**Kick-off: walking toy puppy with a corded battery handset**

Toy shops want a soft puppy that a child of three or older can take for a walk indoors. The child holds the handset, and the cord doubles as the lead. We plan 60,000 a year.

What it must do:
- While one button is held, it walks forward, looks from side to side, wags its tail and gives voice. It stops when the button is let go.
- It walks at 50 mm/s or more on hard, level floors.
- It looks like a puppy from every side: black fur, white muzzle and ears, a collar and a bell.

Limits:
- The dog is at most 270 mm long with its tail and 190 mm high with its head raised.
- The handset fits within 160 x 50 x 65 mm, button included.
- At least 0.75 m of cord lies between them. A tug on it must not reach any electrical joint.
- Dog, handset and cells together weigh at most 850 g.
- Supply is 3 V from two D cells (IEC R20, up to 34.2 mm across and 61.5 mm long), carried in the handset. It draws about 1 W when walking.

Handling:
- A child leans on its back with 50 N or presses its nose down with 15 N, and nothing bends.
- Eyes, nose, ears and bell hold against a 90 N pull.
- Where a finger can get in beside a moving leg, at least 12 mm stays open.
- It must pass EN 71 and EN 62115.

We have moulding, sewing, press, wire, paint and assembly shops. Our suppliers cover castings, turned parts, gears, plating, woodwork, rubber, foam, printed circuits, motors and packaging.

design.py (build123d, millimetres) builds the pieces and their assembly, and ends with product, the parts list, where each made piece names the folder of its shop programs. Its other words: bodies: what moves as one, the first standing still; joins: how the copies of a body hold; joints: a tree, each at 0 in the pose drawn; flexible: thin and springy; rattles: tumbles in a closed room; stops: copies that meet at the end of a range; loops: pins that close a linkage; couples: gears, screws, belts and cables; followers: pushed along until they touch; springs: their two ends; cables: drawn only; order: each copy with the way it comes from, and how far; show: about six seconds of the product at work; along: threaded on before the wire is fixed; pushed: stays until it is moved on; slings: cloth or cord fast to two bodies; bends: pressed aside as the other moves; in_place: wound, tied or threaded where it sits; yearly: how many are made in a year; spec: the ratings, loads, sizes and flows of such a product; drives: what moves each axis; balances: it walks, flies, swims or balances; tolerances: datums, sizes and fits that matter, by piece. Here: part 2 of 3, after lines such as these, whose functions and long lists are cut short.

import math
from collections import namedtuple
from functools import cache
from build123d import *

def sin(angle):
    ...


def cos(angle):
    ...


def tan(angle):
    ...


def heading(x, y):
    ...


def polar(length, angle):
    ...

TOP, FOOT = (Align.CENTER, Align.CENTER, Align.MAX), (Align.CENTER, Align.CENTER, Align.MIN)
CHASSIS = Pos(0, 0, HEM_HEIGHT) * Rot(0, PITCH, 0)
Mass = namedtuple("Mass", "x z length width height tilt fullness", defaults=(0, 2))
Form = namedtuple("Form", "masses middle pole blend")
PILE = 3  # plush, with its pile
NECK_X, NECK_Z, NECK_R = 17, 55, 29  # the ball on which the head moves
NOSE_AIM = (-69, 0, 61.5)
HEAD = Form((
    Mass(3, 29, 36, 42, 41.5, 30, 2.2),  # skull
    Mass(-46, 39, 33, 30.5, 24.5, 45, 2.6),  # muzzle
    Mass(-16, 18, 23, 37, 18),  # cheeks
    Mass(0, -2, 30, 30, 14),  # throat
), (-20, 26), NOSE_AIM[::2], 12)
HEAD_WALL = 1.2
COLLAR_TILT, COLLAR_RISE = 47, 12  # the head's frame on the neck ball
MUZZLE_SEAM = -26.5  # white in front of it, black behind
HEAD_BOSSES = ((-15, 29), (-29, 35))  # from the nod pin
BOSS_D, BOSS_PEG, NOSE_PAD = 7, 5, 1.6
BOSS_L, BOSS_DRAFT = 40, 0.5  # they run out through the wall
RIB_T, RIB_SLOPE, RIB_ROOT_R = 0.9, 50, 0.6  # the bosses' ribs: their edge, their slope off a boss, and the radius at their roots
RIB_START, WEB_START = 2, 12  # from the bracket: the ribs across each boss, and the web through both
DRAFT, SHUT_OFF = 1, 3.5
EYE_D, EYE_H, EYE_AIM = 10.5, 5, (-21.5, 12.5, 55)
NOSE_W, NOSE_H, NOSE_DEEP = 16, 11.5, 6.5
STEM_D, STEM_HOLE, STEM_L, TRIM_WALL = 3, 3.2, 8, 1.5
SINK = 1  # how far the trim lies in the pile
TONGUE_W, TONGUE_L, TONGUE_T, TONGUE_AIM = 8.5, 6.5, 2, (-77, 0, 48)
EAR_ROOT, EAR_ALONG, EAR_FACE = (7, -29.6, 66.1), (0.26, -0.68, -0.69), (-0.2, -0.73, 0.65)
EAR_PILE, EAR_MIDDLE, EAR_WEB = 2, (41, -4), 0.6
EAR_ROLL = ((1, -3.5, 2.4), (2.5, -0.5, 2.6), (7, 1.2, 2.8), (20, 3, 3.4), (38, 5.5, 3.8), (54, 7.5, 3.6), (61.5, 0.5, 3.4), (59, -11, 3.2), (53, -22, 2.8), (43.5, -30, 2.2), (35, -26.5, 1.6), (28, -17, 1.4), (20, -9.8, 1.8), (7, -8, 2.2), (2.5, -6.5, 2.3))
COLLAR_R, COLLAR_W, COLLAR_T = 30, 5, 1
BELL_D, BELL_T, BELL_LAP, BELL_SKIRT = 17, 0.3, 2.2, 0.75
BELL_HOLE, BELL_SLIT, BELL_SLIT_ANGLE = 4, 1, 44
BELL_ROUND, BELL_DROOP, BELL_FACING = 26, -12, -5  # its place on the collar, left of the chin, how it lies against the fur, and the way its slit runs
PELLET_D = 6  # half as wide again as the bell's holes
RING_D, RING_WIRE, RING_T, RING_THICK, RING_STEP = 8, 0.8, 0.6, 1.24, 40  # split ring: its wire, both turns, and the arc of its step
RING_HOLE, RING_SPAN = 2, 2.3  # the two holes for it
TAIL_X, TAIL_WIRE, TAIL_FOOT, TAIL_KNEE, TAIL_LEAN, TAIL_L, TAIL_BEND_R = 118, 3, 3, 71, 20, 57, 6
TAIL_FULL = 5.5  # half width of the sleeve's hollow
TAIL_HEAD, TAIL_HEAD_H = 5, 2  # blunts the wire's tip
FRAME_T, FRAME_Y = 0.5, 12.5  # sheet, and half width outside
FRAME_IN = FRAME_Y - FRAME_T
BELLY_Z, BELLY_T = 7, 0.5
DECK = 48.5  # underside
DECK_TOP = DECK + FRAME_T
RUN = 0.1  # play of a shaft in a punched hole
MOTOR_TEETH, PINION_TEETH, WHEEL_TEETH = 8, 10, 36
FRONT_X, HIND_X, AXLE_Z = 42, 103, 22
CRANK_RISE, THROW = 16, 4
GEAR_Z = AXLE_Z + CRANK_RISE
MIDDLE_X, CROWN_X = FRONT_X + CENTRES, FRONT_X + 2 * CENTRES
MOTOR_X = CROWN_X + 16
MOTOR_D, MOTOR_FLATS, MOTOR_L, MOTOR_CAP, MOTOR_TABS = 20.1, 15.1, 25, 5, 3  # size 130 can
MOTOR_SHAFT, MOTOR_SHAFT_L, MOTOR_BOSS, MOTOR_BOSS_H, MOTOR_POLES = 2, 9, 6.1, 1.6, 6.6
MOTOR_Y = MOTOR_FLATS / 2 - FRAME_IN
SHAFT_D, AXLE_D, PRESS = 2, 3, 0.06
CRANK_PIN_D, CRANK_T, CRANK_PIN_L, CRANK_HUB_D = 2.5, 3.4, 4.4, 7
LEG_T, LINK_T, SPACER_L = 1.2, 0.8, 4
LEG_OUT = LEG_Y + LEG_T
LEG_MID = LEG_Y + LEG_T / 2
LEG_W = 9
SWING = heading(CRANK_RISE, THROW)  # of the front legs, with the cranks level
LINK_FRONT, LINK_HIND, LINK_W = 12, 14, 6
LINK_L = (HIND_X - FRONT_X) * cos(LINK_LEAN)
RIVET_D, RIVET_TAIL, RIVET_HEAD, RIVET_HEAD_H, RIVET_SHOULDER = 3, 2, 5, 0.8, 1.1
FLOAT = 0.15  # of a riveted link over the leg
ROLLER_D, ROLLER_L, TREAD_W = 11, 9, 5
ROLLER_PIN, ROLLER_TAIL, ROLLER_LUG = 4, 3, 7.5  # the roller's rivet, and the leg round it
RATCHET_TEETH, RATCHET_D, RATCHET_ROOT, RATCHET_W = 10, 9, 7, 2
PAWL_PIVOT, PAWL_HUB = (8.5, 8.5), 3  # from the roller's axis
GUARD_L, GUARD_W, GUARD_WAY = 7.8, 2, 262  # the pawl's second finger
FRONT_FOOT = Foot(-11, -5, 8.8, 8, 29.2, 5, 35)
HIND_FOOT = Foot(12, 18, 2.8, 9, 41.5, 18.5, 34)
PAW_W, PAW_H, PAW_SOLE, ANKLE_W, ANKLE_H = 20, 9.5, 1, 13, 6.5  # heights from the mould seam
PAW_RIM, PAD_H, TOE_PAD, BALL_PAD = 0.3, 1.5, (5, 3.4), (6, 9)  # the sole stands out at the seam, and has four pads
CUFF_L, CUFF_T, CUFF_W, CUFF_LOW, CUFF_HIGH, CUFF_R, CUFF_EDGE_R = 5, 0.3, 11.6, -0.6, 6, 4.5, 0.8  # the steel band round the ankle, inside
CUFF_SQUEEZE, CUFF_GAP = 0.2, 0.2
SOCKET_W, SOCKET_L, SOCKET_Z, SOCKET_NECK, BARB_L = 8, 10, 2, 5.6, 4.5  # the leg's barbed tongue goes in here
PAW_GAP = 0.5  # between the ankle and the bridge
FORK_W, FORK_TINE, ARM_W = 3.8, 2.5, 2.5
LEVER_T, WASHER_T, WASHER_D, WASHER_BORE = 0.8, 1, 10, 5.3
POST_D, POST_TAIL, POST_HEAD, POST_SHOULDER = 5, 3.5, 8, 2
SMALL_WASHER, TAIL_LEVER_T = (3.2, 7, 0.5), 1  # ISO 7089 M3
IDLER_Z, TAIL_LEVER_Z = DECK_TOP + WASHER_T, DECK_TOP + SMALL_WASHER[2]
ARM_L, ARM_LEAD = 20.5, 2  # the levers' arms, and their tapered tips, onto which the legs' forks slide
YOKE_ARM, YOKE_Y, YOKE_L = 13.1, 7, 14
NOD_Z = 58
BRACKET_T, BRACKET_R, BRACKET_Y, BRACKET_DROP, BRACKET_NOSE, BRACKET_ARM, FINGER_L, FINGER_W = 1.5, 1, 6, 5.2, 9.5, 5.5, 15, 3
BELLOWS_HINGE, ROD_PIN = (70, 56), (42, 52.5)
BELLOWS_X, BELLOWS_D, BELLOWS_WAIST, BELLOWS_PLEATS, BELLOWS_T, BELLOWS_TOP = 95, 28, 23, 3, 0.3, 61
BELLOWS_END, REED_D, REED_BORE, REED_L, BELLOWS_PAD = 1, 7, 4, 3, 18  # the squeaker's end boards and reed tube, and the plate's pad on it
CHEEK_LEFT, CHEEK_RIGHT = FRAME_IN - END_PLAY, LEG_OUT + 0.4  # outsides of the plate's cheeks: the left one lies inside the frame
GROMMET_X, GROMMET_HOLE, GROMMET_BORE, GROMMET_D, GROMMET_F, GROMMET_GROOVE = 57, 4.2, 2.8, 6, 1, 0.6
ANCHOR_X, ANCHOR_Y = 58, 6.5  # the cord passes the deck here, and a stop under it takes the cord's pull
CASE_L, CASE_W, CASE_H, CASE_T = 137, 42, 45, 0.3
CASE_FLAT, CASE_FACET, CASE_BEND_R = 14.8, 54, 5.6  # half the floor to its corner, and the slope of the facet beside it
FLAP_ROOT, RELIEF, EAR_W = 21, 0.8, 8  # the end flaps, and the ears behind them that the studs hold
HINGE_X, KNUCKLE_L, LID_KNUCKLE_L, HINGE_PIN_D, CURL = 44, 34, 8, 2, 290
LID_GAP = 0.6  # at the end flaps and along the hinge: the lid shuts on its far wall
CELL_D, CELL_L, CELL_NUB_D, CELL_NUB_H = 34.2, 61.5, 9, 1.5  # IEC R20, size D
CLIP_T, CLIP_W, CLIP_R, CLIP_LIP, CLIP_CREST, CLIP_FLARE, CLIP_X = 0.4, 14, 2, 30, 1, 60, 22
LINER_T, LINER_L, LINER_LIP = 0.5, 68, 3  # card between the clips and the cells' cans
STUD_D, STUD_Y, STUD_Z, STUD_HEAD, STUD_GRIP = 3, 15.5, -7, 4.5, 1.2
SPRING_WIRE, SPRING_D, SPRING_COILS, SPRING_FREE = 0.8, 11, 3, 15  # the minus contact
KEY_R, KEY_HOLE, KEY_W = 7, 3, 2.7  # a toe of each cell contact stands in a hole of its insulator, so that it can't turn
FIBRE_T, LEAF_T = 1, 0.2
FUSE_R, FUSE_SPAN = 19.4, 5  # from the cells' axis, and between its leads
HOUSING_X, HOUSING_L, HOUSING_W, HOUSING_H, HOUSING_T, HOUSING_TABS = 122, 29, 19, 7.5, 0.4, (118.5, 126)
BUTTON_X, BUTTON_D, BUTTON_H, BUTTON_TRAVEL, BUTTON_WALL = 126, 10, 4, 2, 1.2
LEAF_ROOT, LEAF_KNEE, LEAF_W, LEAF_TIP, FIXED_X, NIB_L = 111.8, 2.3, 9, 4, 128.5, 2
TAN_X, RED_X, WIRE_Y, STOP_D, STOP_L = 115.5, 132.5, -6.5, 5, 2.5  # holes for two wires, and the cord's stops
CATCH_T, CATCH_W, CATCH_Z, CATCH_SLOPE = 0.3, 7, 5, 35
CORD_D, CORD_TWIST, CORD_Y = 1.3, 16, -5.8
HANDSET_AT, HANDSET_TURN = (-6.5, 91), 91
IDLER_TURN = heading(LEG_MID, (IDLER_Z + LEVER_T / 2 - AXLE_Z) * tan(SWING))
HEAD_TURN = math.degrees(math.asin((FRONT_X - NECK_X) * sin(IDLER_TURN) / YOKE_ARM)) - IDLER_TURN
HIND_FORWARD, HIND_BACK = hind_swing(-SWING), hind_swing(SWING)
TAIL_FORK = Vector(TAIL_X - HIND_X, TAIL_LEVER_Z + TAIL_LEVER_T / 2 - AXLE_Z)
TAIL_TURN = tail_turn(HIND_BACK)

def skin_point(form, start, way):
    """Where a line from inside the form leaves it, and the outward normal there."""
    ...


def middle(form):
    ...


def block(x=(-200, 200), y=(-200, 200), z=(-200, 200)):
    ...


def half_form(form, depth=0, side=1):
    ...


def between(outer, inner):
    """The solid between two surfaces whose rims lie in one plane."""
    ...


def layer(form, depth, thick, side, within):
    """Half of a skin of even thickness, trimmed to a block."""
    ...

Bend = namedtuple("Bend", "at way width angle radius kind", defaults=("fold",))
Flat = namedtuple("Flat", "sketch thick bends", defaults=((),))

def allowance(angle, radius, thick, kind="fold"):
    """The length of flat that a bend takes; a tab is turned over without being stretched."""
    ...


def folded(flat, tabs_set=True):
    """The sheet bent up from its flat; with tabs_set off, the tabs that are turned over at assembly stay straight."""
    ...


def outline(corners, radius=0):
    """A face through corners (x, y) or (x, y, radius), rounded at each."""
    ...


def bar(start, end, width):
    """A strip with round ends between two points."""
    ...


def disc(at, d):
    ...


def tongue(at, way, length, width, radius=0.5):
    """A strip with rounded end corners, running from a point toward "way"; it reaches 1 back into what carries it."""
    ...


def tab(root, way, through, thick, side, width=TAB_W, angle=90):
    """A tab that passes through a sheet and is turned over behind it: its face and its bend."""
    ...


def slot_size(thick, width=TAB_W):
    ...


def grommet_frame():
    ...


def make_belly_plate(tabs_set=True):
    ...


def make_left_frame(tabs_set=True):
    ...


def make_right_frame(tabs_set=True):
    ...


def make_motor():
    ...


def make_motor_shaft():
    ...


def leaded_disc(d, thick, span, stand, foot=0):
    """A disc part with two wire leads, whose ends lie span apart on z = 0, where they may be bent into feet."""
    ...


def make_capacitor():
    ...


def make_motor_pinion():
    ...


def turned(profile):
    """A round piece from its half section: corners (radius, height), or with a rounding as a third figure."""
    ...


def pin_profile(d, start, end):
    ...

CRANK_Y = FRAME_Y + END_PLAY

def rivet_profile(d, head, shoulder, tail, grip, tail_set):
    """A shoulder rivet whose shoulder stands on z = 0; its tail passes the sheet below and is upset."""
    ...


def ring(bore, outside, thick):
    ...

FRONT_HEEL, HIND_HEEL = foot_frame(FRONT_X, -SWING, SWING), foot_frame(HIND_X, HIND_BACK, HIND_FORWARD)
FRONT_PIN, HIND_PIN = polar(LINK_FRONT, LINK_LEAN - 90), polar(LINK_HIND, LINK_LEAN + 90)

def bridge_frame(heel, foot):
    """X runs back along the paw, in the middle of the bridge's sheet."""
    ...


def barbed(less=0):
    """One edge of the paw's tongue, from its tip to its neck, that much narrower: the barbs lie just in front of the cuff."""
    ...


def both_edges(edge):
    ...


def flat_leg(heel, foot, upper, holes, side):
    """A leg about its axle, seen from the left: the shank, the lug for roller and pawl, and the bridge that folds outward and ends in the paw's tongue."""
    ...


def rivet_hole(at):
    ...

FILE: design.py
def fork(x, height, slide):
    """An upright fork for a lever's arm, which slides that far up and down in it: its face and its gap."""
    width, top = FORK_W + 2 * FORK_TINE, height + slide + 2.5
    return Pos(x, 0) * outline([(-width / 2, height - slide - 5, 2), (width / 2, height - slide - 5, 2), (width / 2, top, 1), (-width / 2, top, 1)]), bar((x, height - slide - 0.5), (x, top + 3), FORK_W)


def flat_front_leg(side):
    upper = [bar((0, 0), (0, CRANK_RISE + THROW - 0.7), LEG_W), bar((0, 0), FRONT_PIN, 2 * PAWL_HUB)]
    holes = [bar((0, CRANK_RISE - THROW - 0.2), (0, CRANK_RISE + THROW + 0.2), CRANK_PIN_D + 2 * RUN), rivet_hole(FRONT_PIN)]
    if side < 0:  # the left one works the head
        face, gap = fork(0, IDLER_Z + LEVER_T / 2 - AXLE_Z + 0.4, 0.6)
        upper, holes = upper + [face, bar((0, 0), (0, CRANK_RISE + 2 * THROW), FORK_W + 2 * FORK_TINE - 0.2)], holes + [gap]
    return flat_leg(FRONT_HEEL, FRONT_FOOT, upper, holes, side)


def flat_hind_leg(side):
    upper, holes = [bar((0, 0), HIND_PIN, LEG_W - 2)], [rivet_hole(HIND_PIN)]
    if side > 0:  # the right one works the tail
        face, gap = fork(TAIL_FORK.X, TAIL_FORK.Y + 0.6, 3.4)
        upper, holes = upper + [face, bar((0, 0), (TAIL_FORK.X, TAIL_FORK.Y - 7), LEG_W - 2)], holes + [gap]
    return flat_leg(HIND_HEEL, HIND_FOOT, upper, holes, side)


def make_left_front_leg():
    return folded(flat_front_leg(-1))


def make_right_front_leg():
    return folded(flat_front_leg(1))


def make_left_hind_leg():
    return folded(flat_hind_leg(-1))


def make_right_hind_leg():
    return folded(flat_hind_leg(1))


def flat_link(length, bores):
    with BuildSketch() as flat:
        add(bar((0, 0), (length, 0), LINK_W))
        for x, d in zip((0, length), bores):
            with Locations((x, 0)):
                Circle(d / 2 + RUN, mode=Mode.SUBTRACT)
    return Flat(flat.sketch, LINK_T)


def flat_side_link():
    return flat_link(LINK_L, (RIVET_D, RIVET_D))


def make_side_link():
    return folded(flat_side_link())


def roller(side):
    """A heel roller with saw teeth at its inner end: the pawl lets it roll forward only."""
    step = 360 / RATCHET_TEETH
    saw = [polar(d / 2, -side * (90 + step * k + lean)) for k in range(RATCHET_TEETH) for d, lean in ((RATCHET_ROOT, 0), (RATCHET_D, 3), (RATCHET_D, 9))]
    crown = ROLLER_L - TREAD_W / 2
    with BuildPart() as part:
        add(turned([(0, RATCHET_W), (RATCHET_D / 2 + 0.1, RATCHET_W), (RATCHET_D / 2 + 0.3, ROLLER_L - TREAD_W - 0.8, 0.5), (ROLLER_D / 2 - 0.1, ROLLER_L - TREAD_W, 0.4), (ROLLER_D / 2, crown), (ROLLER_D / 2 - 0.1, ROLLER_L, 0.8), (0, ROLLER_L)]))
        with BuildSketch():
            add(outline(saw))
        extrude(amount=RATCHET_W)
        with BuildSketch(Plane.XY.offset(crown)):
            Circle(ROLLER_PIN / 2 + RUN)
        extrude(amount=ROLLER_L, both=True, taper=-0.6, mode=Mode.SUBTRACT)
    return part.part


def make_left_roller():
    return roller(-1)


def make_right_roller():
    return roller(1)


def flat_pawl():
    """Its weight lays it in the teeth. When the toy is turned over, the guard finger meets the roller, so that the pawl can't fall over its pivot."""
    tip = Vector(0.02, RATCHET_ROOT / 2 + 0.02) - Vector(PAWL_PIVOT)  # it lies at the root of the top tooth
    with BuildSketch() as flat:
        Circle(PAWL_HUB)
        add(outline([tip, tip + Vector(3, 1.7), (0, -PAWL_HUB + 0.4), (0, PAWL_HUB - 0.4), (tip.X + 0.4, tip.Y + 4, 1.5)]))
        add(bar((0, 0), polar(GUARD_L, GUARD_WAY), GUARD_W))
        Circle(RIVET_D / 2 + RUN, mode=Mode.SUBTRACT)
    return Flat(flat.sketch, LINK_T)


def make_pawl():
    return folded(flat_pawl())


def paw_form(length):
    """A paw with three toes, from its ankle end at x = 0 forward; its seam is the form's middle plane, and +Y is up."""
    toe = -length + 8
    return Form((
        Mass(toe, 0, 8, PAW_H - 0.7, 4.4, fullness=2.3),
        *(Mass(toe + 1.8, side * (PAW_W / 2 - 4.6), 8, PAW_H - 1.7, 4.5, fullness=2.3) for side in (-1, 1)),
        Mass(toe + 4, 0, 8.5, PAW_H - 0.5, PAW_W / 2 - 1.6),  # ball of the foot
        Mass(toe / 2 + 4, 0, -toe / 2 + 8, ANKLE_H, ANKLE_W / 2, fullness=2.6),  # ankle
    ), (toe + 6, 0), (-length, 0), 22)


def paw_halves(length):
    """The paw above and below its mould seam, with the seat of the cuff."""
    form, front, toe = paw_form(length), block(x=(-60, -CUFF_L)), 7 - length
    with BuildPart() as seat:
        with BuildSketch(Plane.ZY.offset(CUFF_L)):
            side, low, high = CUFF_W / 2 + CUFF_SQUEEZE, CUFF_LOW, CUFF_HIGH + CUFF_SQUEEZE
            add(outline([(-side, low, 0.5), (side, low, 0.5), (side, high, CUFF_R), (-side, high, CUFF_R)]))
        extrude(amount=CUFF_L, dir=(1, 0, 0))
    with BuildPart() as top:
        add([half_form(form) & front, seat.part & block(y=(0, 20))])
    with BuildPart() as sole:
        add([(half_form(form, -PAW_RIM) & front).transform_geometry(Matrix([[1, 0, 0, 0], [0, -PAW_SOLE / PAW_H, 0, 0], [0, 0, 1, 0], [0, 0, 0, 1]])), seat.part & block(y=(-20, 0))])
        with BuildSketch(Plane.XZ.offset(PAW_SOLE / 4)):
            with Locations((toe - 1.5, 0), (toe + 1, PAW_W / 4), (toe + 1, -PAW_W / 4)):
                SlotOverall(*TOE_PAD)
            with Locations((toe + 8, 0)):
                SlotOverall(*BALL_PAD[::-1], rotation=90)
        extrude(amount=PAD_H - PAW_SOLE / 4)
    return top.part, sole.part


def paw_socket():
    with BuildPart() as socket:
        with BuildSketch(Plane.XZ.offset(-SOCKET_Z)):
            with Locations((PAW_GAP, 0)):
                add(outline(both_edges([*barbed(0.1), (1, SOCKET_NECK / 2 - 0.1)])))
        extrude(amount=LEG_T / 2, both=True)
    return socket.part


def paw(length):
    with BuildPart() as part:
        add(list(paw_halves(length)))
        add(paw_socket(), mode=Mode.SUBTRACT)
    return part.part


def make_front_paw():
    return paw(FRONT_FOOT.paw)


def make_hind_paw():
    return paw(HIND_FOOT.paw)


def strip_bends(start, legs, thick, way=0, width=20):
    """Bends one after the other along a strip, each given as (angle, radius, the straight after it); and where the strip ends."""
    bends = []
    for angle, radius, straight in legs:
        bends.append(Bend(tuple(polar(start, way))[:2], way, width, angle, radius))
        start += allowance(angle, radius, thick) + straight
    return bends, start


def wrapped(start, legs, thick, width, radius):
    """A strip that is bent up alike on both sides of its middle."""
    (left, end), (right, _) = (strip_bends(start, legs, thick, way, width + 1) for way in (90, -90))
    with BuildSketch() as flat:
        RectangleRounded(width, 2 * end, radius)
    return Flat(flat.sketch, thick, [bend for pair in zip(left, right) for bend in pair])


def flat_cuff():
    """Its ends meet under the ankle. It is crimped once the paw is on, so that the rubber can't spread over the tongue's barbs."""
    legs = ((90, CUFF_R, CUFF_HIGH - CUFF_LOW - CUFF_R - CUFF_EDGE_R), (90, CUFF_EDGE_R, (CUFF_W - CUFF_GAP) / 2 - CUFF_EDGE_R))
    return wrapped(CUFF_W / 2 - CUFF_R, legs, CUFF_T, CUFF_L, 0.5)


def make_cuff():
    return folded(flat_cuff())


# ================================================================ neck, tail and voice
def lever_arm(way):
    """The arm that stands in a leg's fork."""
    return Rot(0, 0, way) * outline(both_edges([(0, ARM_W / 2), (ARM_L - ARM_LEAD, ARM_W / 2, 1), (ARM_L, ARM_W / 4, 0.5)]))


def flat_idler():
    """Lies on the deck: its side arm stands in the left front leg's fork, its slot turns the yoke."""
    near = FRONT_X - NECK_X - YOKE_ARM
    with BuildSketch() as flat:
        Circle(WASHER_D / 2)
        add([bar((0, 0), (-near - 2.4, 0), 6.5), bar((0, 0), (0, -9), 6), lever_arm(-90)])
        Circle(POST_D / 2 + RUN, mode=Mode.SUBTRACT)
        add(bar((0.2 - near, 0), (-near - 2.4, 0), RIVET_D + 2 * RUN), mode=Mode.SUBTRACT)
    return Flat(flat.sketch, LEVER_T)


def make_idler():
    return folded(flat_idler())


def flat_yoke():
    r = LEVER_T
    start = YOKE_Y - LEVER_T - r
    hole = start + allowance(90, r, LEVER_T) + NOD_Z - DECK_TOP - LEVER_T - r
    with BuildSketch() as flat:
        RectangleRounded(YOKE_L, 2 * start - 1, 2)
        add([bar((0, -hole), (0, hole), 6), bar((0, 0), (YOKE_ARM, 0), 6)])
        Circle(POST_D / 2 + RUN, mode=Mode.SUBTRACT)
        add(rivet_hole((YOKE_ARM, 0)), mode=Mode.SUBTRACT)
        with Locations((0, -hole), (0, hole)):
            Circle((SHAFT_D + RUN) / 2, mode=Mode.SUBTRACT)
    return Flat(flat.sketch, LEVER_T, [Bend((0, side * start), 90 * side, 6.2, 90, r) for side in (-1, 1)])


def make_yoke():
    return folded(flat_yoke())


def flat_head_bracket():
    """A stirrup on the nod pin: two cheeks rise to the head's bosses, and a short finger on its nose rests on the cam. It bears 20 N on the dog's nose."""
    r = BRACKET_R
    start = BRACKET_Y - BRACKET_T - r
    wall = start + allowance(90, r, BRACKET_T)
    pin = wall + BRACKET_DROP - BRACKET_T - r
    half = [(3.5, pin + 1, 1), (-BRACKET_ARM / 2, pin + 8), (-BRACKET_NOSE, wall + 2.5, 1), (-BRACKET_NOSE, start - 0.2, 0.3), (-BRACKET_NOSE - 2, FINGER_W / 2, 1), (-FINGER_L, FINGER_W / 2, 0.6)]
    with BuildSketch() as flat:
        add(outline(both_edges(half)))
        for side in (-1, 1):
            spots = [(0, side * pin), (0, side * (pin + 22))] + [(x, side * (pin + z)) for x, z in HEAD_BOSSES]
            add([bar(a, b, BRACKET_ARM) for a, b in zip(spots, spots[1:])])
            with Locations(*spots[2:]):
                Circle(BOSS_PEG / 2 + 2)
                Circle(BOSS_PEG / 2 + RUN / 2, mode=Mode.SUBTRACT)
    return Flat(flat.sketch, BRACKET_T, [Bend(((3.5 - BRACKET_NOSE) / 2, side * start), 90 * side, BRACKET_NOSE + 3.7, 90, r) for side in (-1, 1)])


def make_head_bracket():
    with BuildPart() as bracket:
        add(folded(flat_head_bracket()))
        with Locations(Plane.XZ * Pos(0, BRACKET_DROP)):  # drilled in line after folding
            Cylinder((SHAFT_D + RUN) / 2, 3 * BRACKET_Y, mode=Mode.SUBTRACT)
    return bracket.part


def flat_tail_lever():
    """Welded to the wire in a jig, square to the tail's bend, before either goes into the frame; it turns on a washer."""
    with BuildSketch() as flat:
        add([bar((0, 0), (0, 6), 7), lever_arm(90)])
        Circle((TAIL_WIRE + RUN) / 2, mode=Mode.SUBTRACT)
    return Flat(flat.sketch, TAIL_LEVER_T)


def make_tail_lever():
    return folded(flat_tail_lever())


def make_tail_wire():
    tip = polar(TAIL_L, 90 - TAIL_LEAN) + Vector(0, TAIL_KNEE)
    with BuildPart() as wire:
        with BuildLine(Plane.XZ) as path:
            FilletPolyline((0, TAIL_FOOT), (0, TAIL_KNEE), (tip.X, tip.Y), radius=TAIL_BEND_R)
        with BuildSketch(Plane.XY.offset(TAIL_FOOT)):
            Circle(TAIL_WIRE / 2)
        sweep(path=path.line)
        with Locations(Pos(0, 0, TAIL_KNEE) * Rot(0, TAIL_LEAN, 0) * Pos(0, 0, TAIL_L)):
            Cylinder(TAIL_HEAD / 2, TAIL_HEAD_H, align=TOP)
    return wire.part


SLEEVE_START = 3  # along the wire from its knee


def tail_core():
    """The hollow of the tail's sleeve: it hugs the wire at its root, and the head at its tip."""
    r = TAIL_WIRE / 2
    return [(0, -PILE), (r, -PILE), (r, SLEEVE_START + 4), (TAIL_FULL + 0.5, 0.55 * TAIL_L, 60), (TAIL_HEAD / 2, TAIL_L), (0, TAIL_L)]


def make_tail_sleeve():
    """One of the two like panels that are sewn together round the wire."""
    with BuildPart() as sleeve:
        with BuildSketch(Plane.XZ):
            add(outline(tail_core()))
            offset(amount=PILE)
            add(outline(tail_core()), mode=Mode.SUBTRACT)
            with Locations((0, SLEEVE_START)):
                Rectangle(20, 2 * TAIL_L, align=(Align.MIN, Align.MIN), mode=Mode.INTERSECT)
        revolve(axis=Axis.Z, revolution_arc=180)
    return sleeve.part


def flat_bellows_plate():
    """A see-saw on its axle: the rod pushes up one cheek, and the pad behind squeezes the bellows. The axle's retainer takes up the scatter of its width."""
    r = LEG_T
    starts = {-1: CHEEK_LEFT - LEG_T - r, 1: CHEEK_RIGHT - LEG_T - r}
    x, z = BELLOWS_HINGE

    def down(height, side=1):
        return side * (starts[side] + allowance(90, r, LEG_T) + BELLOWS_TOP - r - height)

    with BuildSketch() as flat:
        add([bar((x, down(z, -1)), (x, down(z)), 8), bar((x + 1, 0), (BELLOWS_X, 0), 9), bar((x, down(z) + 0.6), (ROD_PIN[0], down(ROD_PIN[1])), 6)])
        with Locations((BELLOWS_X, 0)):
            Circle(BELLOWS_PAD / 2)
            Circle(REED_D / 2 + RUN, mode=Mode.SUBTRACT)
        with Locations((x, down(z, -1)), (x, down(z))):
            Circle((AXLE_D + RUN) / 2, mode=Mode.SUBTRACT)
        add(rivet_hole((ROD_PIN[0], down(ROD_PIN[1]))), mode=Mode.SUBTRACT)
    return Flat(flat.sketch, LEG_T, [Bend((x, side * starts[side]), 90 * side, 8.2, -90, r) for side in (-1, 1)])


def make_bellows_plate():
    return folded(flat_bellows_plate())


ROD = Vector(ROD_PIN) - Vector(FRONT_X + THROW, GEAR_Z)


def flat_bellows_rod():
    return flat_link(ROD.length, (CRANK_PIN_D, RIVET_D))


def make_bellows_rod():
    return folded(flat_bellows_rod())


def make_bellows():
    """A squeaker as sold: pleats between two end boards, and a tube with a voiced reed that passes air both ways. The reed is not drawn"""
    height = BELLOWS_TOP - DECK_TOP
    step = (height - 2 * BELLOWS_END) / (2 * BELLOWS_PLEATS)
    pleats = [((BELLOWS_WAIST if k % 2 else BELLOWS_D) / 2, BELLOWS_END + k * step) for k in range(2 * BELLOWS_PLEATS + 1)]
    with BuildPart() as bellows:
        add(turned([(0, 0), (BELLOWS_D / 2, 0), *pleats, (BELLOWS_D / 2, height), (REED_D / 2, height), (REED_D / 2, height + REED_L, 0.5), (0, height + REED_L)]))
        add(turned([(0, BELLOWS_END), *((r - 2 * BELLOWS_T, z) for r, z in pleats), (0, height - BELLOWS_END)]), mode=Mode.SUBTRACT)
        with Locations((0, 0, height + REED_L)):
            Hole(REED_BORE / 2, REED_L + 2 * BELLOWS_END)
    return bellows.part


def make_grommet():
    lip = [(GROMMET_HOLE / 2, GROMMET_GROOVE / 2), (GROMMET_D / 2, GROMMET_GROOVE / 2), (GROMMET_D / 2, GROMMET_GROOVE / 2 + GROMMET_F, 0.4), (GROMMET_BORE / 2, GROMMET_GROOVE / 2 + GROMMET_F, 0.2)]
    return turned(lip + [(r, -z, *rounding) for r, z, *rounding in lip[::-1]])


# ================================================================ head
ON_NECK = Pos(0, 0, NECK_Z - NOD_Z) * Rot(0, -COLLAR_TILT, 0) * Pos(0, 0, COLLAR_RISE)  # the head's frame, from the nod pin


def seat(aim):
    """On the head's fur, toward that point: Z outward, X across the face."""
    point, normal = skin_point(HEAD, middle(HEAD) + Vector(0, aim[1], 0), Vector(aim) - middle(HEAD) - Vector(0, aim[1], 0))
    return Plane(point, Vector(0, 1, 0) - normal * normal.Y, normal)


def eye_seat(side):
    return seat((EYE_AIM[0], side * EYE_AIM[1], EYE_AIM[2]))


def boss_rib(plane, start, length):
    """A rib that begins that far from the bracket with an edge of this length, and spreads both ways toward the wall."""
    with BuildPart() as rib:
        for deep in (0, BOSS_L - start):
            with BuildSketch(plane.offset(start + deep)):
                Rectangle(length + 2 * deep * tan(RIB_SLOPE), RIB_T + 2 * deep * tan(BOSS_DRAFT))
        loft()
    return rib.part


def head_bosses(side):
    """Two tubes from the wall to the bracket, each ending in a peg, the ribs that tie them to the wall and to each other, and a pad for the stem of the nose; and the tubes' bores."""
    rear, front = spots = [(ON_NECK.inverse() * Pos(x, side * BRACKET_Y, z)).position for x, z in HEAD_BOSSES]
    along, out = front - rear, Vector(0, side, 0)
    with BuildPart() as tubes:
        for spot in spots:
            with BuildSketch(Plane(spot, z_dir=out)):
                Circle(BOSS_D / 2)
            extrude(amount=BOSS_L, taper=-BOSS_DRAFT)
            with Locations(Plane(spot, z_dir=-out)):
                Cone(BOSS_PEG / 2, BOSS_PEG / 2 - 0.15, 2.5, align=FOOT)
            add(boss_rib(Plane(spot, along.cross(out), out), RIB_START, BOSS_PEG))
        add(boss_rib(Plane(rear + along / 2, along, out), WEB_START, along.length + BOSS_PEG))
        with Locations(seat(NOSE_AIM).offset(-PILE - HEAD_WALL - NOSE_PAD).location * Rot(0, side * DRAFT, 0)):
            Box(2 * NOSE_W, 2 * NOSE_W, NOSE_H, align=FOOT)
    with BuildPart() as bores:
        for x, z in HEAD_BOSSES:
            spot = (ON_NECK.inverse() * Pos(x, side * (BRACKET_Y + 1.2), z)).position
            with Locations(Plane(spot, z_dir=(0, side, 0))):
                Cone(BOSS_D / 2 - 1.2, BOSS_D / 2 - 0.75, 45, align=FOOT)
    return tubes.part, bores.part


def neck_opening(side):
    """All that lies under the shell's lower rim, which has draft."""
    return Pos(0, 0, 0.5) * Rot(side * SHUT_OFF, 0, 0) * block(z=(-100, 0))


def stem_hole(plane):
    return Solid.make_cylinder(STEM_HOLE / 2, HEAD_WALL + NOSE_PAD + 2, plane.offset(-PILE - HEAD_WALL - NOSE_PAD - 1))


def head_hollow(side, tubes):
    """The room inside a head shell, rounded where the ribs and bosses meet each other and the wall."""
    with BuildPart() as hollow:
        add(half_form(HEAD, PILE + HEAD_WALL, side))
        add(tubes, mode=Mode.SUBTRACT)
        roots = hollow.faces().sort_by(SortBy.AREA)[-1].inner_wires().edges()
        ribs, bosses = (hollow.faces().filter_by(kind).edges() for kind in (GeomType.BSPLINE, GeomType.CONE))
        fillet([edge for edge in hollow.edges() if edge in roots or edge in ribs and edge in bosses], RIB_ROOT_R)
    return hollow.part


def head_shell(side):
    tubes, bores = head_bosses(side)
    with BuildPart() as shell:
        add(half_form(HEAD, PILE, side))
        add(head_hollow(side, tubes), mode=Mode.SUBTRACT)
        add(neck_opening(side), mode=Mode.SUBTRACT)
        add(bores, mode=Mode.SUBTRACT)
        add([stem_hole(eye_seat(side)), stem_hole(seat(NOSE_AIM))], mode=Mode.SUBTRACT)
    return shell.part


def make_left_head_shell():
    return head_shell(-1)


def make_right_head_shell():
    return head_shell(1)


def make_left_hood():
    return layer(HEAD, 0, PILE, -1, block(x=(MUZZLE_SEAM, 100), z=(0, 100)))


def make_right_hood():
    return layer(HEAD, 0, PILE, 1, block(x=(MUZZLE_SEAM, 100), z=(0, 100)))


def make_muzzle():
    with BuildPart() as muzzle:
        add([layer(HEAD, 0, PILE, side, block(x=(-100, MUZZLE_SEAM), z=(0, 100))) for side in (-1, 1)])
    return muzzle.part


def ear_skin(grow, side, count=96):
    """One face of an ear, that far outside its room: rings over the roll at its edge and down to the thin, flat middle."""
    roll = Edge.make_spline([(u, r, v) for u, v, r in EAR_ROLL], periodic=True)
    centre = Vector(EAR_MIDDLE[0], 0, EAR_MIDDLE[1])
    spots = []
    for k in range(count):
        point, ahead = roll @ (k / count), roll @ ((k + 1) % count / count) - roll @ ((k - 1) % count / count)
        spots.append((Vector(point.X, 0, point.Z), Vector(-ahead.Z, 0, ahead.X).normalized(), point.Y))
    rings = [[at + (out * cos(over) + Vector(0, side * sin(over), 0)) * (r + grow) for at, out, r in spots] for over in range(0, 91, 15)]
    rings += [[at + (centre - at) * k / 8 + Vector(0, side * (EAR_WEB + (r - EAR_WEB) * cos(15 * k) ** 2 + grow), 0) for at, _, r in spots] for k in range(1, 7)]
    sections = [Wire([Edge.make_spline(ring, periodic=True, parameters=list(range(count + 1)))]) for ring in rings]
    return Shell([Shell.make_loft(sections[:7]).face(), Shell.make_loft(sections[6:]).face(), Face(sections[-1])])


def ear_panel(side):
    with BuildPart() as panel:
        add(between(ear_skin(EAR_PILE, side), ear_skin(0, side)))
    return panel.part


def make_ear_panel_a():
    return ear_panel(1)  # the outside of the right ear, and the lining of the left


def make_ear_panel_b():
    return ear_panel(-1)


def oval_dome(width, height, deep):
    with BuildPart() as dome:
        with BuildSketch():
            Ellipse(width / 2, height / 2)
            split(bisect_by=Plane.XZ, keep=Keep.BOTTOM)
        revolve(axis=Axis.X)
        split(bisect_by=Plane.XY)
    return dome.part.transform_geometry(Matrix([[1, 0, 0, 0], [0, 1, 0, 0], [0, 0, 2 * deep / height, 0], [0, 0, 0, 1]]))


def stemmed_dome(width, height, deep):
    """A dome, cored out round its stem, which a lock washer bites."""
    with BuildPart() as part:
        add(oval_dome(width, height, deep))
        with BuildSketch():
            Ellipse(width / 2 - TRIM_WALL, height / 2 - TRIM_WALL)
        extrude(amount=deep / 2, taper=25, mode=Mode.SUBTRACT)
        add(turned([(0, deep * 0.6), (STEM_D / 2 + 0.08, deep * 0.6), (STEM_D / 2 - 0.03, 1 - STEM_L), (STEM_D / 2 - 0.6, -STEM_L), (0, -STEM_L)]))
    return part.part


def make_eye():
    return stemmed_dome(EYE_D, EYE_D, EYE_H)


def make_nose():
    return stemmed_dome(NOSE_W, NOSE_H, NOSE_DEEP)


def flat_tongue():
    return Flat(outline([(-TONGUE_W / 2, 0, 1), (TONGUE_W / 2, 0, 1), (TONGUE_W / 2 - 1, TONGUE_L, 3.5), (1 - TONGUE_W / 2, TONGUE_L, 3.5)]), TONGUE_T)


def make_tongue():
    return folded(flat_tongue())


def make_collar():
    with BuildPart() as collar:
        with BuildSketch(Plane.XZ):
            with Locations((COLLAR_R, 0)):
                Rectangle(COLLAR_T, COLLAR_W, align=(Align.MIN, Align.MAX))
        revolve(axis=Axis.Z)
    return collar.part


BELL_R = BELL_D / 2 - BELL_T  # outside of the cup, inside of the cap


def dome(radius, skirt):
    """Half a ball on z = 0, with a straight skirt below."""
    with BuildPart() as part:
        Sphere(radius, arc_size1=0, align=FOOT)
        Cylinder(radius, skirt, align=TOP)
    return part.part


BELL_SLIT_TURN = 45
BELL_HOLES = [Plane(origin=(0, 0, 0), z_dir=polar(side * sin(BELL_SLIT_ANGLE), BELL_SLIT_TURN) + Vector(0, 0, cos(BELL_SLIT_ANGLE))).offset(BELL_R) for side in (-1, 1)]
BELL_SLIT_END = polar(BELL_R * sin(BELL_SLIT_ANGLE) - 1, BELL_SLIT_TURN)


def make_bell_cup():
    with BuildPart() as cup:
        add(dome(BELL_R, BELL_SKIRT))
        add(dome(BELL_R - BELL_T, BELL_SKIRT), mode=Mode.SUBTRACT)
        with Locations(*BELL_HOLES):
            Cylinder(BELL_HOLE / 2, BELL_HOLE, mode=Mode.SUBTRACT)
        extrude(bar(-BELL_SLIT_END, BELL_SLIT_END, BELL_SLIT), BELL_D, dir=(0, 0, 1), mode=Mode.SUBTRACT)
    return cup.part

def make_bell_cap(rim_set=True):
    """Its rim is rolled in over the cup."""
    with BuildPart() as cap:
        for radius, mode in ((BELL_R + BELL_T, Mode.ADD), (BELL_R, Mode.SUBTRACT)):
            add(Solid.make_sphere(radius) & block(z=(-BELL_LAP, BELL_D)) if rim_set else dome(radius, BELL_LAP), mode=mode)
        with Locations((-RING_SPAN, 0, 0), (RING_SPAN, 0, 0)):
            Cylinder(RING_HOLE / 2, BELL_D, align=FOOT, mode=Mode.SUBTRACT)
    return cap.part


RING_R = (RING_D - RING_WIRE) / 2


def make_bell_ring():
    def wire_section(angle, rise):
        return Rot(0, 0, angle) * Plane.XZ.location * Pos(RING_R, (rise - 0.5) * (RING_THICK - RING_T))

    with BuildPart() as part:
        for turn in (0, 1):
            with BuildSketch(wire_section(RING_STEP / 2 + 2 - 2 * turn, turn)):
                RectangleRounded(RING_WIRE, RING_T, 0.3 * RING_T)
            revolve(axis=Axis.Z, revolution_arc=358 - RING_STEP)
        for k in range(7):  # the wire steps from the lower turn up to the upper one
            with BuildSketch(wire_section((k / 6 - 0.5) * RING_STEP, (k / 6) ** 2 * (3 - k / 3))):
                RectangleRounded(RING_WIRE, RING_T, 0.3 * RING_T)
        loft()
    return part.part


def make_pellet():
    with BuildPart() as pellet:
        Sphere(PELLET_D / 2)
    return pellet.part


# ================================================================ handset
# Its frame: X along the case from the end with the studs, the hinge at +Y, the lid at +Z, the seam at z = 0.
CASE_R = CASE_BEND_R + CASE_T
FACET_TOP = (CASE_W / 2 - CASE_FLAT) * tan(CASE_FACET) - CASE_H / 2
CELL_Z = CASE_T + CLIP_T + LINER_T + CELL_D / 2 - CASE_H / 2
HINGE_Y = CASE_W / 2 + HINGE_PIN_D / 2
KNUCKLES = [(HINGE_X, KNUCKLE_L)]
LID_KNUCKLES = [(HINGE_X + side * (KNUCKLE_L + LID_KNUCKLE_L + 1) / 2, LID_KNUCKLE_L) for side in (-1, 1)]
STUD_HOLE = STUD_D + RUN
END_STACK = 2 * CASE_T + 2 * FIBRE_T  # flap, ear and two insulators: neither pole touches the case
LUG_X = CASE_L - END_STACK - LEAF_T
CELLS_X = LUG_X - RIVET_HEAD_H - 2 * CELL_L
FUSE_TURN = -90 - CASE_FACET  # toward the lower facet
BOARD_Z = -CASE_H / 2 - FIBRE_T  # the face that carries the switch
ROOF_Z = HOUSING_T - CASE_H / 2 - HOUSING_H  # inside of the housing's top


def case_section(less=0, top=0):
    """The end of one half of the case, that much inside its outline: X across, Y up to the seam."""
    half = [(CASE_W / 2 - less, top, 0.4), (CASE_W / 2 - less, FACET_TOP + less * tan(45 - CASE_FACET / 2), CASE_R - less), (CASE_FLAT - less * tan(CASE_FACET / 2), less - CASE_H / 2, CASE_R - less)]
    return outline(half + [(-y, z, r) for y, z, r in half[::-1]])


def flat_half_case(hinge_side, knuckles, others, curl_r, is_lid):
    """A trough with a facet along each side, a flap at each end and curled knuckles on one edge."""
    r, edge, gap = CASE_T, CASE_T + 0.05, LID_GAP if is_lid else 0
    floor = CASE_FLAT - CASE_R * tan(CASE_FACET / 2)
    corner = CASE_R * tan(45 - CASE_FACET / 2)
    facet_end = floor + allowance(CASE_FACET, CASE_BEND_R, CASE_T) + (CASE_W / 2 - CASE_FLAT) / cos(CASE_FACET) - (CASE_FLAT - floor) - corner
    seam = facet_end + allowance(90 - CASE_FACET, CASE_BEND_R, CASE_T) - FACET_TOP - corner
    turn, curl = allowance(90, r, CASE_T), allowance(CURL, curl_r, CASE_T)
    ends = [Pos(0, 0), Pos(CASE_L, 0) * Rot(0, 0, 180)]
    flap = Pos(CASE_T + r - turn - (CASE_H / 2 - CASE_T - r), 0) * Rot(0, 0, 90) * (case_section(top=-gap) & Pos(0, CASE_T + r + RELIEF / 2) * Face.make_rect(CASE_L, CASE_H))
    flanges = [Bend((CASE_L / 2, side * at), 90 * side, CASE_L, angle, CASE_BEND_R) for at, angle in ((floor, CASE_FACET), (facet_end, 90 - CASE_FACET)) for side in (-1, 1)]
    roots = [] if is_lid else [(2 * CASE_T + r, side * (seam + STUD_Z), EAR_W) for side in (-1, 1)]
    roots.append((CASE_T + r, 0, FLAP_ROOT))
    with BuildSketch() as flat:
        with Locations((CASE_L / 2, -hinge_side * gap / 2)):
            RectangleRounded(CASE_L - 2 * edge, 2 * seam - gap, 0.4)
        for x, length in others:  # room for the other half's knuckles
            with Locations((x, hinge_side * seam)):
                RectangleRounded(length + 0.6, 2 * HINGE_PIN_D, 0.2, mode=Mode.SUBTRACT)
        for x, length in knuckles:
            with Locations((x, hinge_side * (seam + (curl - gap) / 2))):
                Rectangle(length, curl + gap)
        for end in ends:
            add(end * flap)
            for x, y, width in roots:
                with Locations(end * Pos(0.1, y)):
                    Rectangle(x - 0.1, width + 2 * RELIEF, align=(Align.MIN, Align.CENTER), mode=Mode.SUBTRACT)
                stud = turn + CASE_W / 2 - CASE_T - r - STUD_Y
                add(end * tongue((x, y), 180, stud + STUD_D + 0.5 if y else turn + 2, width, 1))
                if y:
                    with Locations(end * Pos(x - stud, y), end * Pos(CASE_T + r - turn - (CASE_H / 2 + STUD_Z - CASE_T - r), math.copysign(STUD_Y, y))):
                        Circle(STUD_HOLE / 2, mode=Mode.SUBTRACT)
        add(lid_openings(seam) if is_lid else case_openings(seam), mode=Mode.SUBTRACT)
    curls = [Bend((x, hinge_side * seam), 90 * hinge_side, length + 0.2, -CURL, curl_r, "curl") for x, length in knuckles]
    folds = [Bend(tuple((end * Pos(x, y)).position)[:2], way, width + 0.2, 90, r) for x, y, width in roots for end, way in zip(ends, (180, 0))]
    return Flat(flat.sketch, CASE_T, flanges + curls + folds)


def case_openings(seam):
    """For the housing's tabs, the switch's studs and wires, and the catch's stud."""
    slots = [Pos(x, side * (HOUSING_W - HOUSING_T) / 2) * Face.make_rect(*slot_size(HOUSING_T)) for x in HOUSING_TABS for side in (-1, 1)]
    return slots + [disc((x, 0), 2 * STUD_D + 0.5) for x in (LEAF_ROOT, FIXED_X)] + [disc((x, WIRE_Y), 3.5) for x in (TAN_X, RED_X)] + [disc((CASE_L / 2, -seam - STUD_Z), STUD_HOLE)]


def lid_openings(seam):
    return [Pos(CASE_L / 2, seam - CATCH_Z - 0.1 - 2) * Face.make_rect(CATCH_W + 1, 4)]  # the catch snaps in here


def flat_case():
    return flat_half_case(1, KNUCKLES, LID_KNUCKLES, HINGE_PIN_D / 2 - 0.02, False)


def flat_lid():
    return flat_half_case(-1, LID_KNUCKLES, KNUCKLES, HINGE_PIN_D / 2 + 0.05, True)


def make_case():
    return folded(flat_case())


def make_lid():
    return folded(flat_lid())


HINGE_PIN_L = KNUCKLE_L + 2 * LID_KNUCKLE_L + 2


def hinge_pin_profile():
    return pin_profile(HINGE_PIN_D, -HINGE_PIN_L / 2, HINGE_PIN_L / 2)


def make_hinge_pin():
    return turned(hinge_pin_profile())


def flat_catch():
    """Riveted inside the case's wall; its crest snaps into the lid's slot."""
    r = 2 * CATCH_T
    bends, end = strip_bends(CATCH_Z - STUD_Z, ((-CATCH_SLOPE, r, 0.7), (2 * CATCH_SLOPE, r, 3.5)), CATCH_T)
    with BuildSketch() as flat:
        add(outline([(-4, -CATCH_W / 2), (end, -CATCH_W / 2), (end, CATCH_W / 2), (-4, CATCH_W / 2)], 1))
        Circle(STUD_HOLE / 2, mode=Mode.SUBTRACT)
    return Flat(flat.sketch, CATCH_T, bends)


def make_catch():
    return folded(flat_catch())


def flat_cell_clip():
    """Wraps a cell and its liner in five flats and two lips."""
    def flat_length(*angles):
        return sum((CELL_D / 2 + LINER_T - CLIP_R) * tan(angle / 2) for angle in angles)

    legs = ((45, CLIP_R, flat_length(45, 45)), (45, CLIP_R, flat_length(45, CLIP_LIP)), (CLIP_LIP, CLIP_R, flat_length(CLIP_LIP) + CLIP_CREST), (-CLIP_FLARE, CLIP_R, 2))
    return wrapped(flat_length(45), legs, CLIP_T, CLIP_W, 1.5)


def flat_cell_liner():
    """Lies in both clips and out over their lips, so that no steel meets a cell's can."""
    lip = (-CLIP_FLARE, CLIP_R + CLIP_T)
    bends, end = strip_bends(LINER_LIP, ((*lip, CLIP_CREST), (180 + 2 * CLIP_LIP, CELL_D / 2, CLIP_CREST), (*lip, LINER_LIP)), LINER_T, 90, LINER_L + 1)
    with BuildSketch() as flat:
        RectangleRounded(LINER_L, end, 1.5, align=(Align.CENTER, Align.MIN))
    return Flat(flat.sketch, LINER_T, bends)


LINER_AXIS = Vector(LINER_LIP, -CLIP_R - CLIP_T) + polar(CLIP_R + CLIP_T + LINER_T + CELL_D / 2, 90 - CLIP_FLARE) + polar(CLIP_CREST, -CLIP_FLARE)  # from its first lip


def make_cell_liner():
    return folded(flat_cell_liner())


def make_cell_clip():
    return folded(flat_cell_clip())


def make_cell():
    top = CELL_L - CELL_NUB_H
    return turned([(0, 0), (CELL_D / 2, 0, 0.8), (CELL_D / 2, top, 0.8), (CELL_NUB_D / 2, top), (CELL_NUB_D / 2, CELL_L, 0.4), (0, CELL_L)])


def stud_profile(grip, tail_set):
    """A flat-headed rivet whose head bears on z = 0."""
    return [(0, RIVET_HEAD_H), (STUD_HEAD / 2, RIVET_HEAD_H, 0.4), (STUD_HEAD / 2, 0)] + rivet_profile(STUD_D, STUD_HEAD, 0, STUD_D, grip, tail_set)[5:]


def make_stud(tail_set=True):
    return turned(stud_profile(STUD_GRIP, tail_set))


def make_long_stud(tail_set=True):
    return turned(stud_profile(END_STACK, tail_set))


CATCH_GRIP = CASE_T + CATCH_T + SMALL_WASHER[2]


def make_catch_rivet(tail_set=True):
    return turned(stud_profile(CATCH_GRIP, tail_set))


def make_catch_washer():
    return ring(*SMALL_WASHER)


MINUS_LUG = polar(15, -135)  # from the cells' axis


def flat_contact(d, lug, side):
    """A cell contact about its rivet: a seat, a lug for the wire, and a toe that is bent to that side into the insulator."""
    r = LEAF_T
    bend = Bend((0, r + LEAF_T / 2 - KEY_R), -90, KEY_W + 0.2, 90 * side, r)
    with BuildSketch() as flat:
        Circle(d / 2)
        add([bar((0, 0), lug, 3), tongue((0, 0), -90, allowance(90, r, LEAF_T) + FIBRE_T - 0.1 - r - bend.at[1], KEY_W, 0.3)])
        Circle(STUD_HOLE / 2, mode=Mode.SUBTRACT)
    return Flat(flat.sketch, LEAF_T, [bend])


def flat_minus_plate():
    return flat_contact(SPRING_D + 1, MINUS_LUG, -1)


def make_minus_plate():
    return folded(flat_minus_plate())


SPRING_X = END_STACK + LEAF_T
SPRING_L = CELLS_X - SPRING_X  # with the longest cells; the shortest leave it 4 longer


def make_minus_spring():
    return ring(SPRING_D - 2 * SPRING_WIRE, SPRING_D, SPRING_L)


def flat_insulator(bore, keyed):
    with BuildSketch() as flat:
        add(case_section(CASE_T + 0.4))
        with Locations((0, CELL_Z)):
            Circle(7.5)
            Circle(bore / 2, mode=Mode.SUBTRACT)
        with Locations((-STUD_Y, STUD_Z), (STUD_Y, STUD_Z)):
            Circle(STUD_HOLE / 2, mode=Mode.SUBTRACT)
        if keyed:
            with Locations((0, CELL_Z - KEY_R)):
                RectangleRounded(KEY_HOLE, KEY_HOLE + 0.4, 0.5, mode=Mode.SUBTRACT)
    return Flat(flat.sketch, FIBRE_T)


def flat_plus_insulator():
    return flat_insulator(STUD_HOLE, True)  # the minus end has the same


def flat_back_insulator():
    return flat_insulator(2 * STUD_D, False)


@cache
def make_plus_insulator():
    return folded(flat_plus_insulator())


def make_back_insulator():
    return folded(flat_back_insulator())


def flat_plus_lug():
    return flat_contact(2 * STUD_D, polar(math.hypot(FUSE_R, FUSE_SPAN / 2) - 0.7, FUSE_TURN - heading(FUSE_R, FUSE_SPAN / 2)), 1)


def flat_switch_lug():
    with BuildSketch() as flat:
        Circle(STUD_D)
        add(bar((0, 0), (4.5, 0), 3))
        Circle(STUD_HOLE / 2, mode=Mode.SUBTRACT)
    return Flat(flat.sketch, LEAF_T)


def make_plus_lug():
    return folded(flat_plus_lug())


def make_switch_lug():
    return folded(flat_switch_lug())


def make_fuse():
    return leaded_disc(7, 3, FUSE_SPAN, 2, 6)


BOARD_TONGUE = 5


def flat_switch_board():
    with BuildSketch() as flat:
        with Locations((HOUSING_X, 0)):
            RectangleRounded(HOUSING_L - 2 * HOUSING_T - 0.2, HOUSING_W - 2 * HOUSING_T - 0.2, 0.5)
            RectangleRounded(HOUSING_L, BOARD_TONGUE, 0.2)
        add([disc((x, 0), STUD_HOLE) for x in (LEAF_ROOT, FIXED_X)] + [bar((x, WIRE_Y), (x, -HOUSING_W), 3) for x in (TAN_X, RED_X)], mode=Mode.SUBTRACT)
    return Flat(flat.sketch, FIBRE_T)


def make_switch_board():
    return folded(flat_switch_board())


LEAF_L = FIXED_X - LEAF_ROOT
NIB_Z = BUTTON_TRAVEL + RIVET_HEAD_H + 2 * LEAF_T  # over the board; pressed, the nib pinches the leaf on the contact rivet
LEAF_RISE = round(heading(LEAF_L - LEAF_KNEE, NIB_Z - LEAF_T), 1)


def flat_switch_leaf():
    half = [(-STUD_D, 2.5, 1), (0, LEAF_W / 2, 1), (LEAF_KNEE + 1, LEAF_W / 2, 1), (LEAF_L + NIB_L, LEAF_TIP / 2, 1)]
    with BuildSketch() as flat:
        add(outline(half + [(x, -y, r) for x, y, r in half[::-1]]))
        Circle(STUD_HOLE / 2, mode=Mode.SUBTRACT)
    return Flat(flat.sketch, LEAF_T, [Bend((LEAF_KNEE, 0), 0, LEAF_W + 0.2, LEAF_RISE, 5 * LEAF_T)])


def make_switch_leaf():
    return folded(flat_switch_leaf())


GROMMET_Z = (BOARD_Z + ROOF_Z) / 2


def flat_housing():
    r = HOUSING_T
    turn = allowance(90, r, HOUSING_T)
    x, y = HOUSING_L / 2 - HOUSING_T - r, HOUSING_W / 2 - HOUSING_T - r
    wall = turn + HOUSING_H - HOUSING_T - r
    tabs = [tab((at - HOUSING_X, side * (y + wall)), 90 * side, CASE_T, HOUSING_T, 1) for at in HOUSING_TABS for side in (-1, 1)]
    walls = [((side * x, 0), 90 - 90 * side, 2 * y) for side in (-1, 1)] + [((0, side * y), 90 * side, 2 * x) for side in (-1, 1)]
    with BuildSketch() as flat:
        RectangleRounded(2 * x, 2 * y, 0.2)
        for at, way, width in walls:
            add([tongue(at, way, wall, width - 2 * r), Pos(*at) * Rot(0, 0, way) * outline([(u, side * (width / 2 + r - 0.05)) for u, side in ((turn + 0.1, -1), (wall, -1), (wall, 1), (turn + 0.1, 1))], 0.2)])
        add([face for face, _ in tabs])
        with Locations((-x - wall, 0), (x + wall, 0)):  # notches that hold the board's tongues
            Rectangle(2 * FIBRE_T, BOARD_TONGUE + 0.2, mode=Mode.SUBTRACT)
        add([disc((BUTTON_X - HOUSING_X, 0), BUTTON_D + 0.5), disc((-x - wall - GROMMET_Z - CASE_H / 2, CORD_Y), GROMMET_HOLE)], mode=Mode.SUBTRACT)
    return Flat(flat.sketch, HOUSING_T, [Bend(at, way, width - 2 * r + 0.2, 90, r) for at, way, width in walls] + [bend for _, bend in tabs])


def make_housing(tabs_set=True):
    return folded(flat_housing(), tabs_set)


def make_button():
    """A hollow cap on a flange, whose top lies on z = 0; the nib on its rib presses the leaf, and two legs keep it from cocking."""
    room, top = BOARD_Z - ROOF_Z, BUTTON_H + HOUSING_T
    with BuildPart() as button:
        with BuildSketch():
            Circle(BUTTON_D / 2)
        extrude(amount=top, taper=DRAFT)
        fillet(button.edges().group_by(Axis.Z)[-1], 0.8)
        with BuildSketch():
            RectangleRounded(BUTTON_D + 3, HOUSING_W - 2 * HOUSING_T - 0.6, 1)
        extrude(amount=-BUTTON_WALL)
        with BuildSketch(Plane.XY.offset(-BUTTON_WALL)):
            Circle(BUTTON_D / 2 - BUTTON_WALL)
        extrude(amount=top, taper=DRAFT, mode=Mode.SUBTRACT)
        with BuildSketch(Plane.XY.offset(top - BUTTON_WALL)):
            Rectangle(BUTTON_D - BUTTON_WALL, BUTTON_WALL + 0.15)
        extrude(amount=-top, taper=0.5)
        with BuildSketch(Plane.XY.offset(-BUTTON_WALL)):
            with Locations((FIXED_X - BUTTON_X, 0)):
                Rectangle(NIB_L, BUTTON_WALL)
        extrude(amount=BUTTON_WALL + NIB_Z - room, taper=DRAFT)
        with BuildSketch(Plane.XY.offset(-BUTTON_WALL)):
            with GridLocations(0, LEAF_W + 5, 1, 2):
                Rectangle(6, BUTTON_WALL + 0.1)
        extrude(amount=BUTTON_WALL + BUTTON_TRAVEL + 0.4 - room, taper=DRAFT)
    return button.part


def make_cord_stop():
    return ring(2 * CORD_D, STOP_D, STOP_L)


# ================================================================ where the pieces lie
def on_side(side, y, x=0, z=0, turn=0):
    """In the chassis, turned about its Y axis, with Z pointing to that side."""
    return CHASSIS * Pos(x, y, z) * Rot(0, turn, 0) * Rot(-90 * side, 0, 0)


def outer_face(side):
    """From a leg's flat to its outer face, with Z outward."""
    return Pos(0, 0, LEG_T) if side < 0 else Rot(180, 0, 0)


def over_leg(side):
    """From a leg's flat to that of a link or pawl that is riveted outside it."""
    return Pos(0, 0, LEG_T + FLOAT if side < 0 else -LINK_T - FLOAT)


Leg = namedtuple("Leg", "name side place heel foot pin")
LEGS = [Leg(f"{hand} {end}", side, on_side(-1, side * LEG_MID + LEG_T / 2, x, AXLE_Z, turn), heel, foot, pin)
        for end, x, turns, heel, foot, pin in (("front", FRONT_X, (-SWING, SWING), FRONT_HEEL, FRONT_FOOT, FRONT_PIN), ("hind", HIND_X, (HIND_FORWARD, HIND_BACK), HIND_HEEL, HIND_FOOT, HIND_PIN))
        for hand, side, turn in zip(("left", "right"), (-1, 1), turns)]


def paw_place(leg):
    out = LEG_T / 2 - leg.side * (leg.foot.track - LEG_MID)
    return leg.place * bridge_frame(leg.heel, leg.foot) * Pos(leg.foot.start, -SOCKET_Z, out) * Rot(0, -leg.side * leg.foot.splay, 0) * Pos(-PAW_GAP, 0, 0)


def link_place(front, hind):
    start, end = ((leg.place * Pos(leg.pin) * over_leg(leg.side)).position for leg in (front, hind))
    return Plane(start, end - start, (0, -1, 0)).location


LINKS = [link_place(*LEGS[k::2]) for k in range(2)]
MOTOR = CHASSIS * Plane((MOTOR_X, MOTOR_Y, GEAR_Z), (0, 0, 1), (-1, 0, 0)).location
SHAFTS = [on_side(side, 0, x, GEAR_Z) for side, x in ((-1, CROWN_X), (1, MIDDLE_X), (1, FRONT_X))]
CRANKS = [on_side(side, side * CRANK_Y, FRONT_X, GEAR_Z, 90 - 90 * side) for side in (-1, 1)]
LEG_AXLES = ((FRONT_X, AXLE_Z), (HIND_X, AXLE_Z))
AXLES = [(*spot, LEG_OUT, LEG_OUT) for spot in LEG_AXLES] + [(*BELLOWS_HINGE, FRAME_Y, CHEEK_RIGHT)]  # with the faces under head and retainer
IDLER = CHASSIS * Pos(FRONT_X, 0, DECK_TOP) * Rot(0, 0, -IDLER_TURN)
YOKE = CHASSIS * Pos(NECK_X, 0, DECK_TOP) * Rot(0, 0, HEAD_TURN)
NOD = YOKE * Pos(0, 0, NOD_Z - DECK_TOP)
SKULL = NOD * ON_NECK
TAIL = CHASSIS * Pos(TAIL_X, 0, 0) * Rot(0, 0, TAIL_TURN)
TAIL_TIP = TAIL * Pos(0, 0, TAIL_KNEE) * Rot(0, TAIL_LEAN, 0)
ROD_PLACE = on_side(-1, CHEEK_RIGHT + FLOAT + LINK_T, FRONT_X + THROW, GEAR_Z, -heading(ROD.X, ROD.Y))
ROD_RIVET = on_side(1, CHEEK_RIGHT, *ROD_PIN)


def ear_place(side):
    mirrored = [Vector(x, -side * y, z) for x, y, z in (EAR_ROOT, EAR_ALONG, EAR_FACE)]
    root, along, face = mirrored[0], mirrored[1], mirrored[2].normalized()
    along -= face * along.dot(face)
    return SKULL * Plane(root, along, along.cross(face) * side).location


EARS = [ear_place(side) for side in (-1, 1)]
EYES = [SKULL * eye_seat(side).offset(-SINK).location for side in (-1, 1)]
NOSE = SKULL * seat(NOSE_AIM).offset(-SINK).location
TONGUE = SKULL * seat(TONGUE_AIM).offset(-SINK / 2).location * Pos(0, -TONGUE_L / 2, 0)
RING = SKULL * Rot(0, 0, 180 + BELL_ROUND) * Pos(COLLAR_R + 2, 0, -COLLAR_W / 2) * Rot(0, 90 + BELL_DROOP, 0)  # Z points to the bell
BELL = RING * Pos(0, 0, math.sqrt(RING_R ** 2 - RING_SPAN ** 2) + math.sqrt((BELL_R + BELL_T / 2) ** 2 - RING_SPAN ** 2))
PELLET = Pos(BELL.position - Vector(0, 0, BELL_R - BELL_T - PELLET_D / 2 - 0.1))

HANDSET = Pos(*HANDSET_AT, CASE_FLAT * sin(CASE_FACET) + CASE_H / 2 * cos(CASE_FACET)) * Rot(0, 0, HANDSET_TURN) * Rot(CASE_FACET, 0, 0)
ACROSS = Plane.YZ.location  # a flat that stands across the case
PLUS, MINUS = (HANDSET * Pos(x, 0, CELL_Z) * ACROSS for x in (LUG_X, END_STACK))
FUSE = PLUS * Rot(0, 0, FUSE_TURN) * Pos(FUSE_R, 0, 0) * Rot(0, 0, 90) * Rot(180, 0, 0)
SWITCH = HANDSET * Pos(0, 0, BOARD_Z)
BUTTON = HANDSET * Pos(BUTTON_X, 0, ROOF_Z) * Rot(180, 0, 0)
CATCH = HANDSET * Plane((CASE_L / 2, CASE_T - CASE_W / 2, STUD_Z), (0, 0, 1), (0, 1, 0)).location
CORD_EXIT = HANDSET * Pos(HOUSING_X - (HOUSING_L - HOUSING_T) / 2, CORD_Y, GROMMET_Z) * Rot(0, -90, 0)
CORD_ENTRY = CHASSIS * grommet_frame().location
CORD_ANCHOR = CHASSIS * Pos(ANCHOR_X, ANCHOR_Y, DECK + FRAME_T / 2)
SWITCH_LUG = SWITCH * Pos(FIXED_X, 0, 0) * Rot(180, 0, 0) * Rot(0, 0, 30)
FLIP = Rot(180, 0, 0)

if __name__ == "__main__":
    assembly = Compound(children=[
        on_side(-1, -FRAME_IN) * make_left_frame(),  # Left frame-1
        on_side(-1, FRAME_Y) * make_right_frame(),  # Right frame-1
        CHASSIS * Pos(0, 0, BELLY_Z) * make_belly_plate(),  # Belly plate-1
        MOTOR * make_motor(),  # Motor-1
        MOTOR * make_motor_shaft(),  # Motor shaft-1
        MOTOR * Pos(0, 0, MOTOR_SHAFT_L) * Rot(0, 0, 180 / MOTOR_TEETH) * FLIP * make_motor_pinion(),  # Motor pinion-1
        MOTOR * Pos(0, 0, -MOTOR_L - MOTOR_TABS) * FLIP * make_capacitor(),  # Capacitor-1
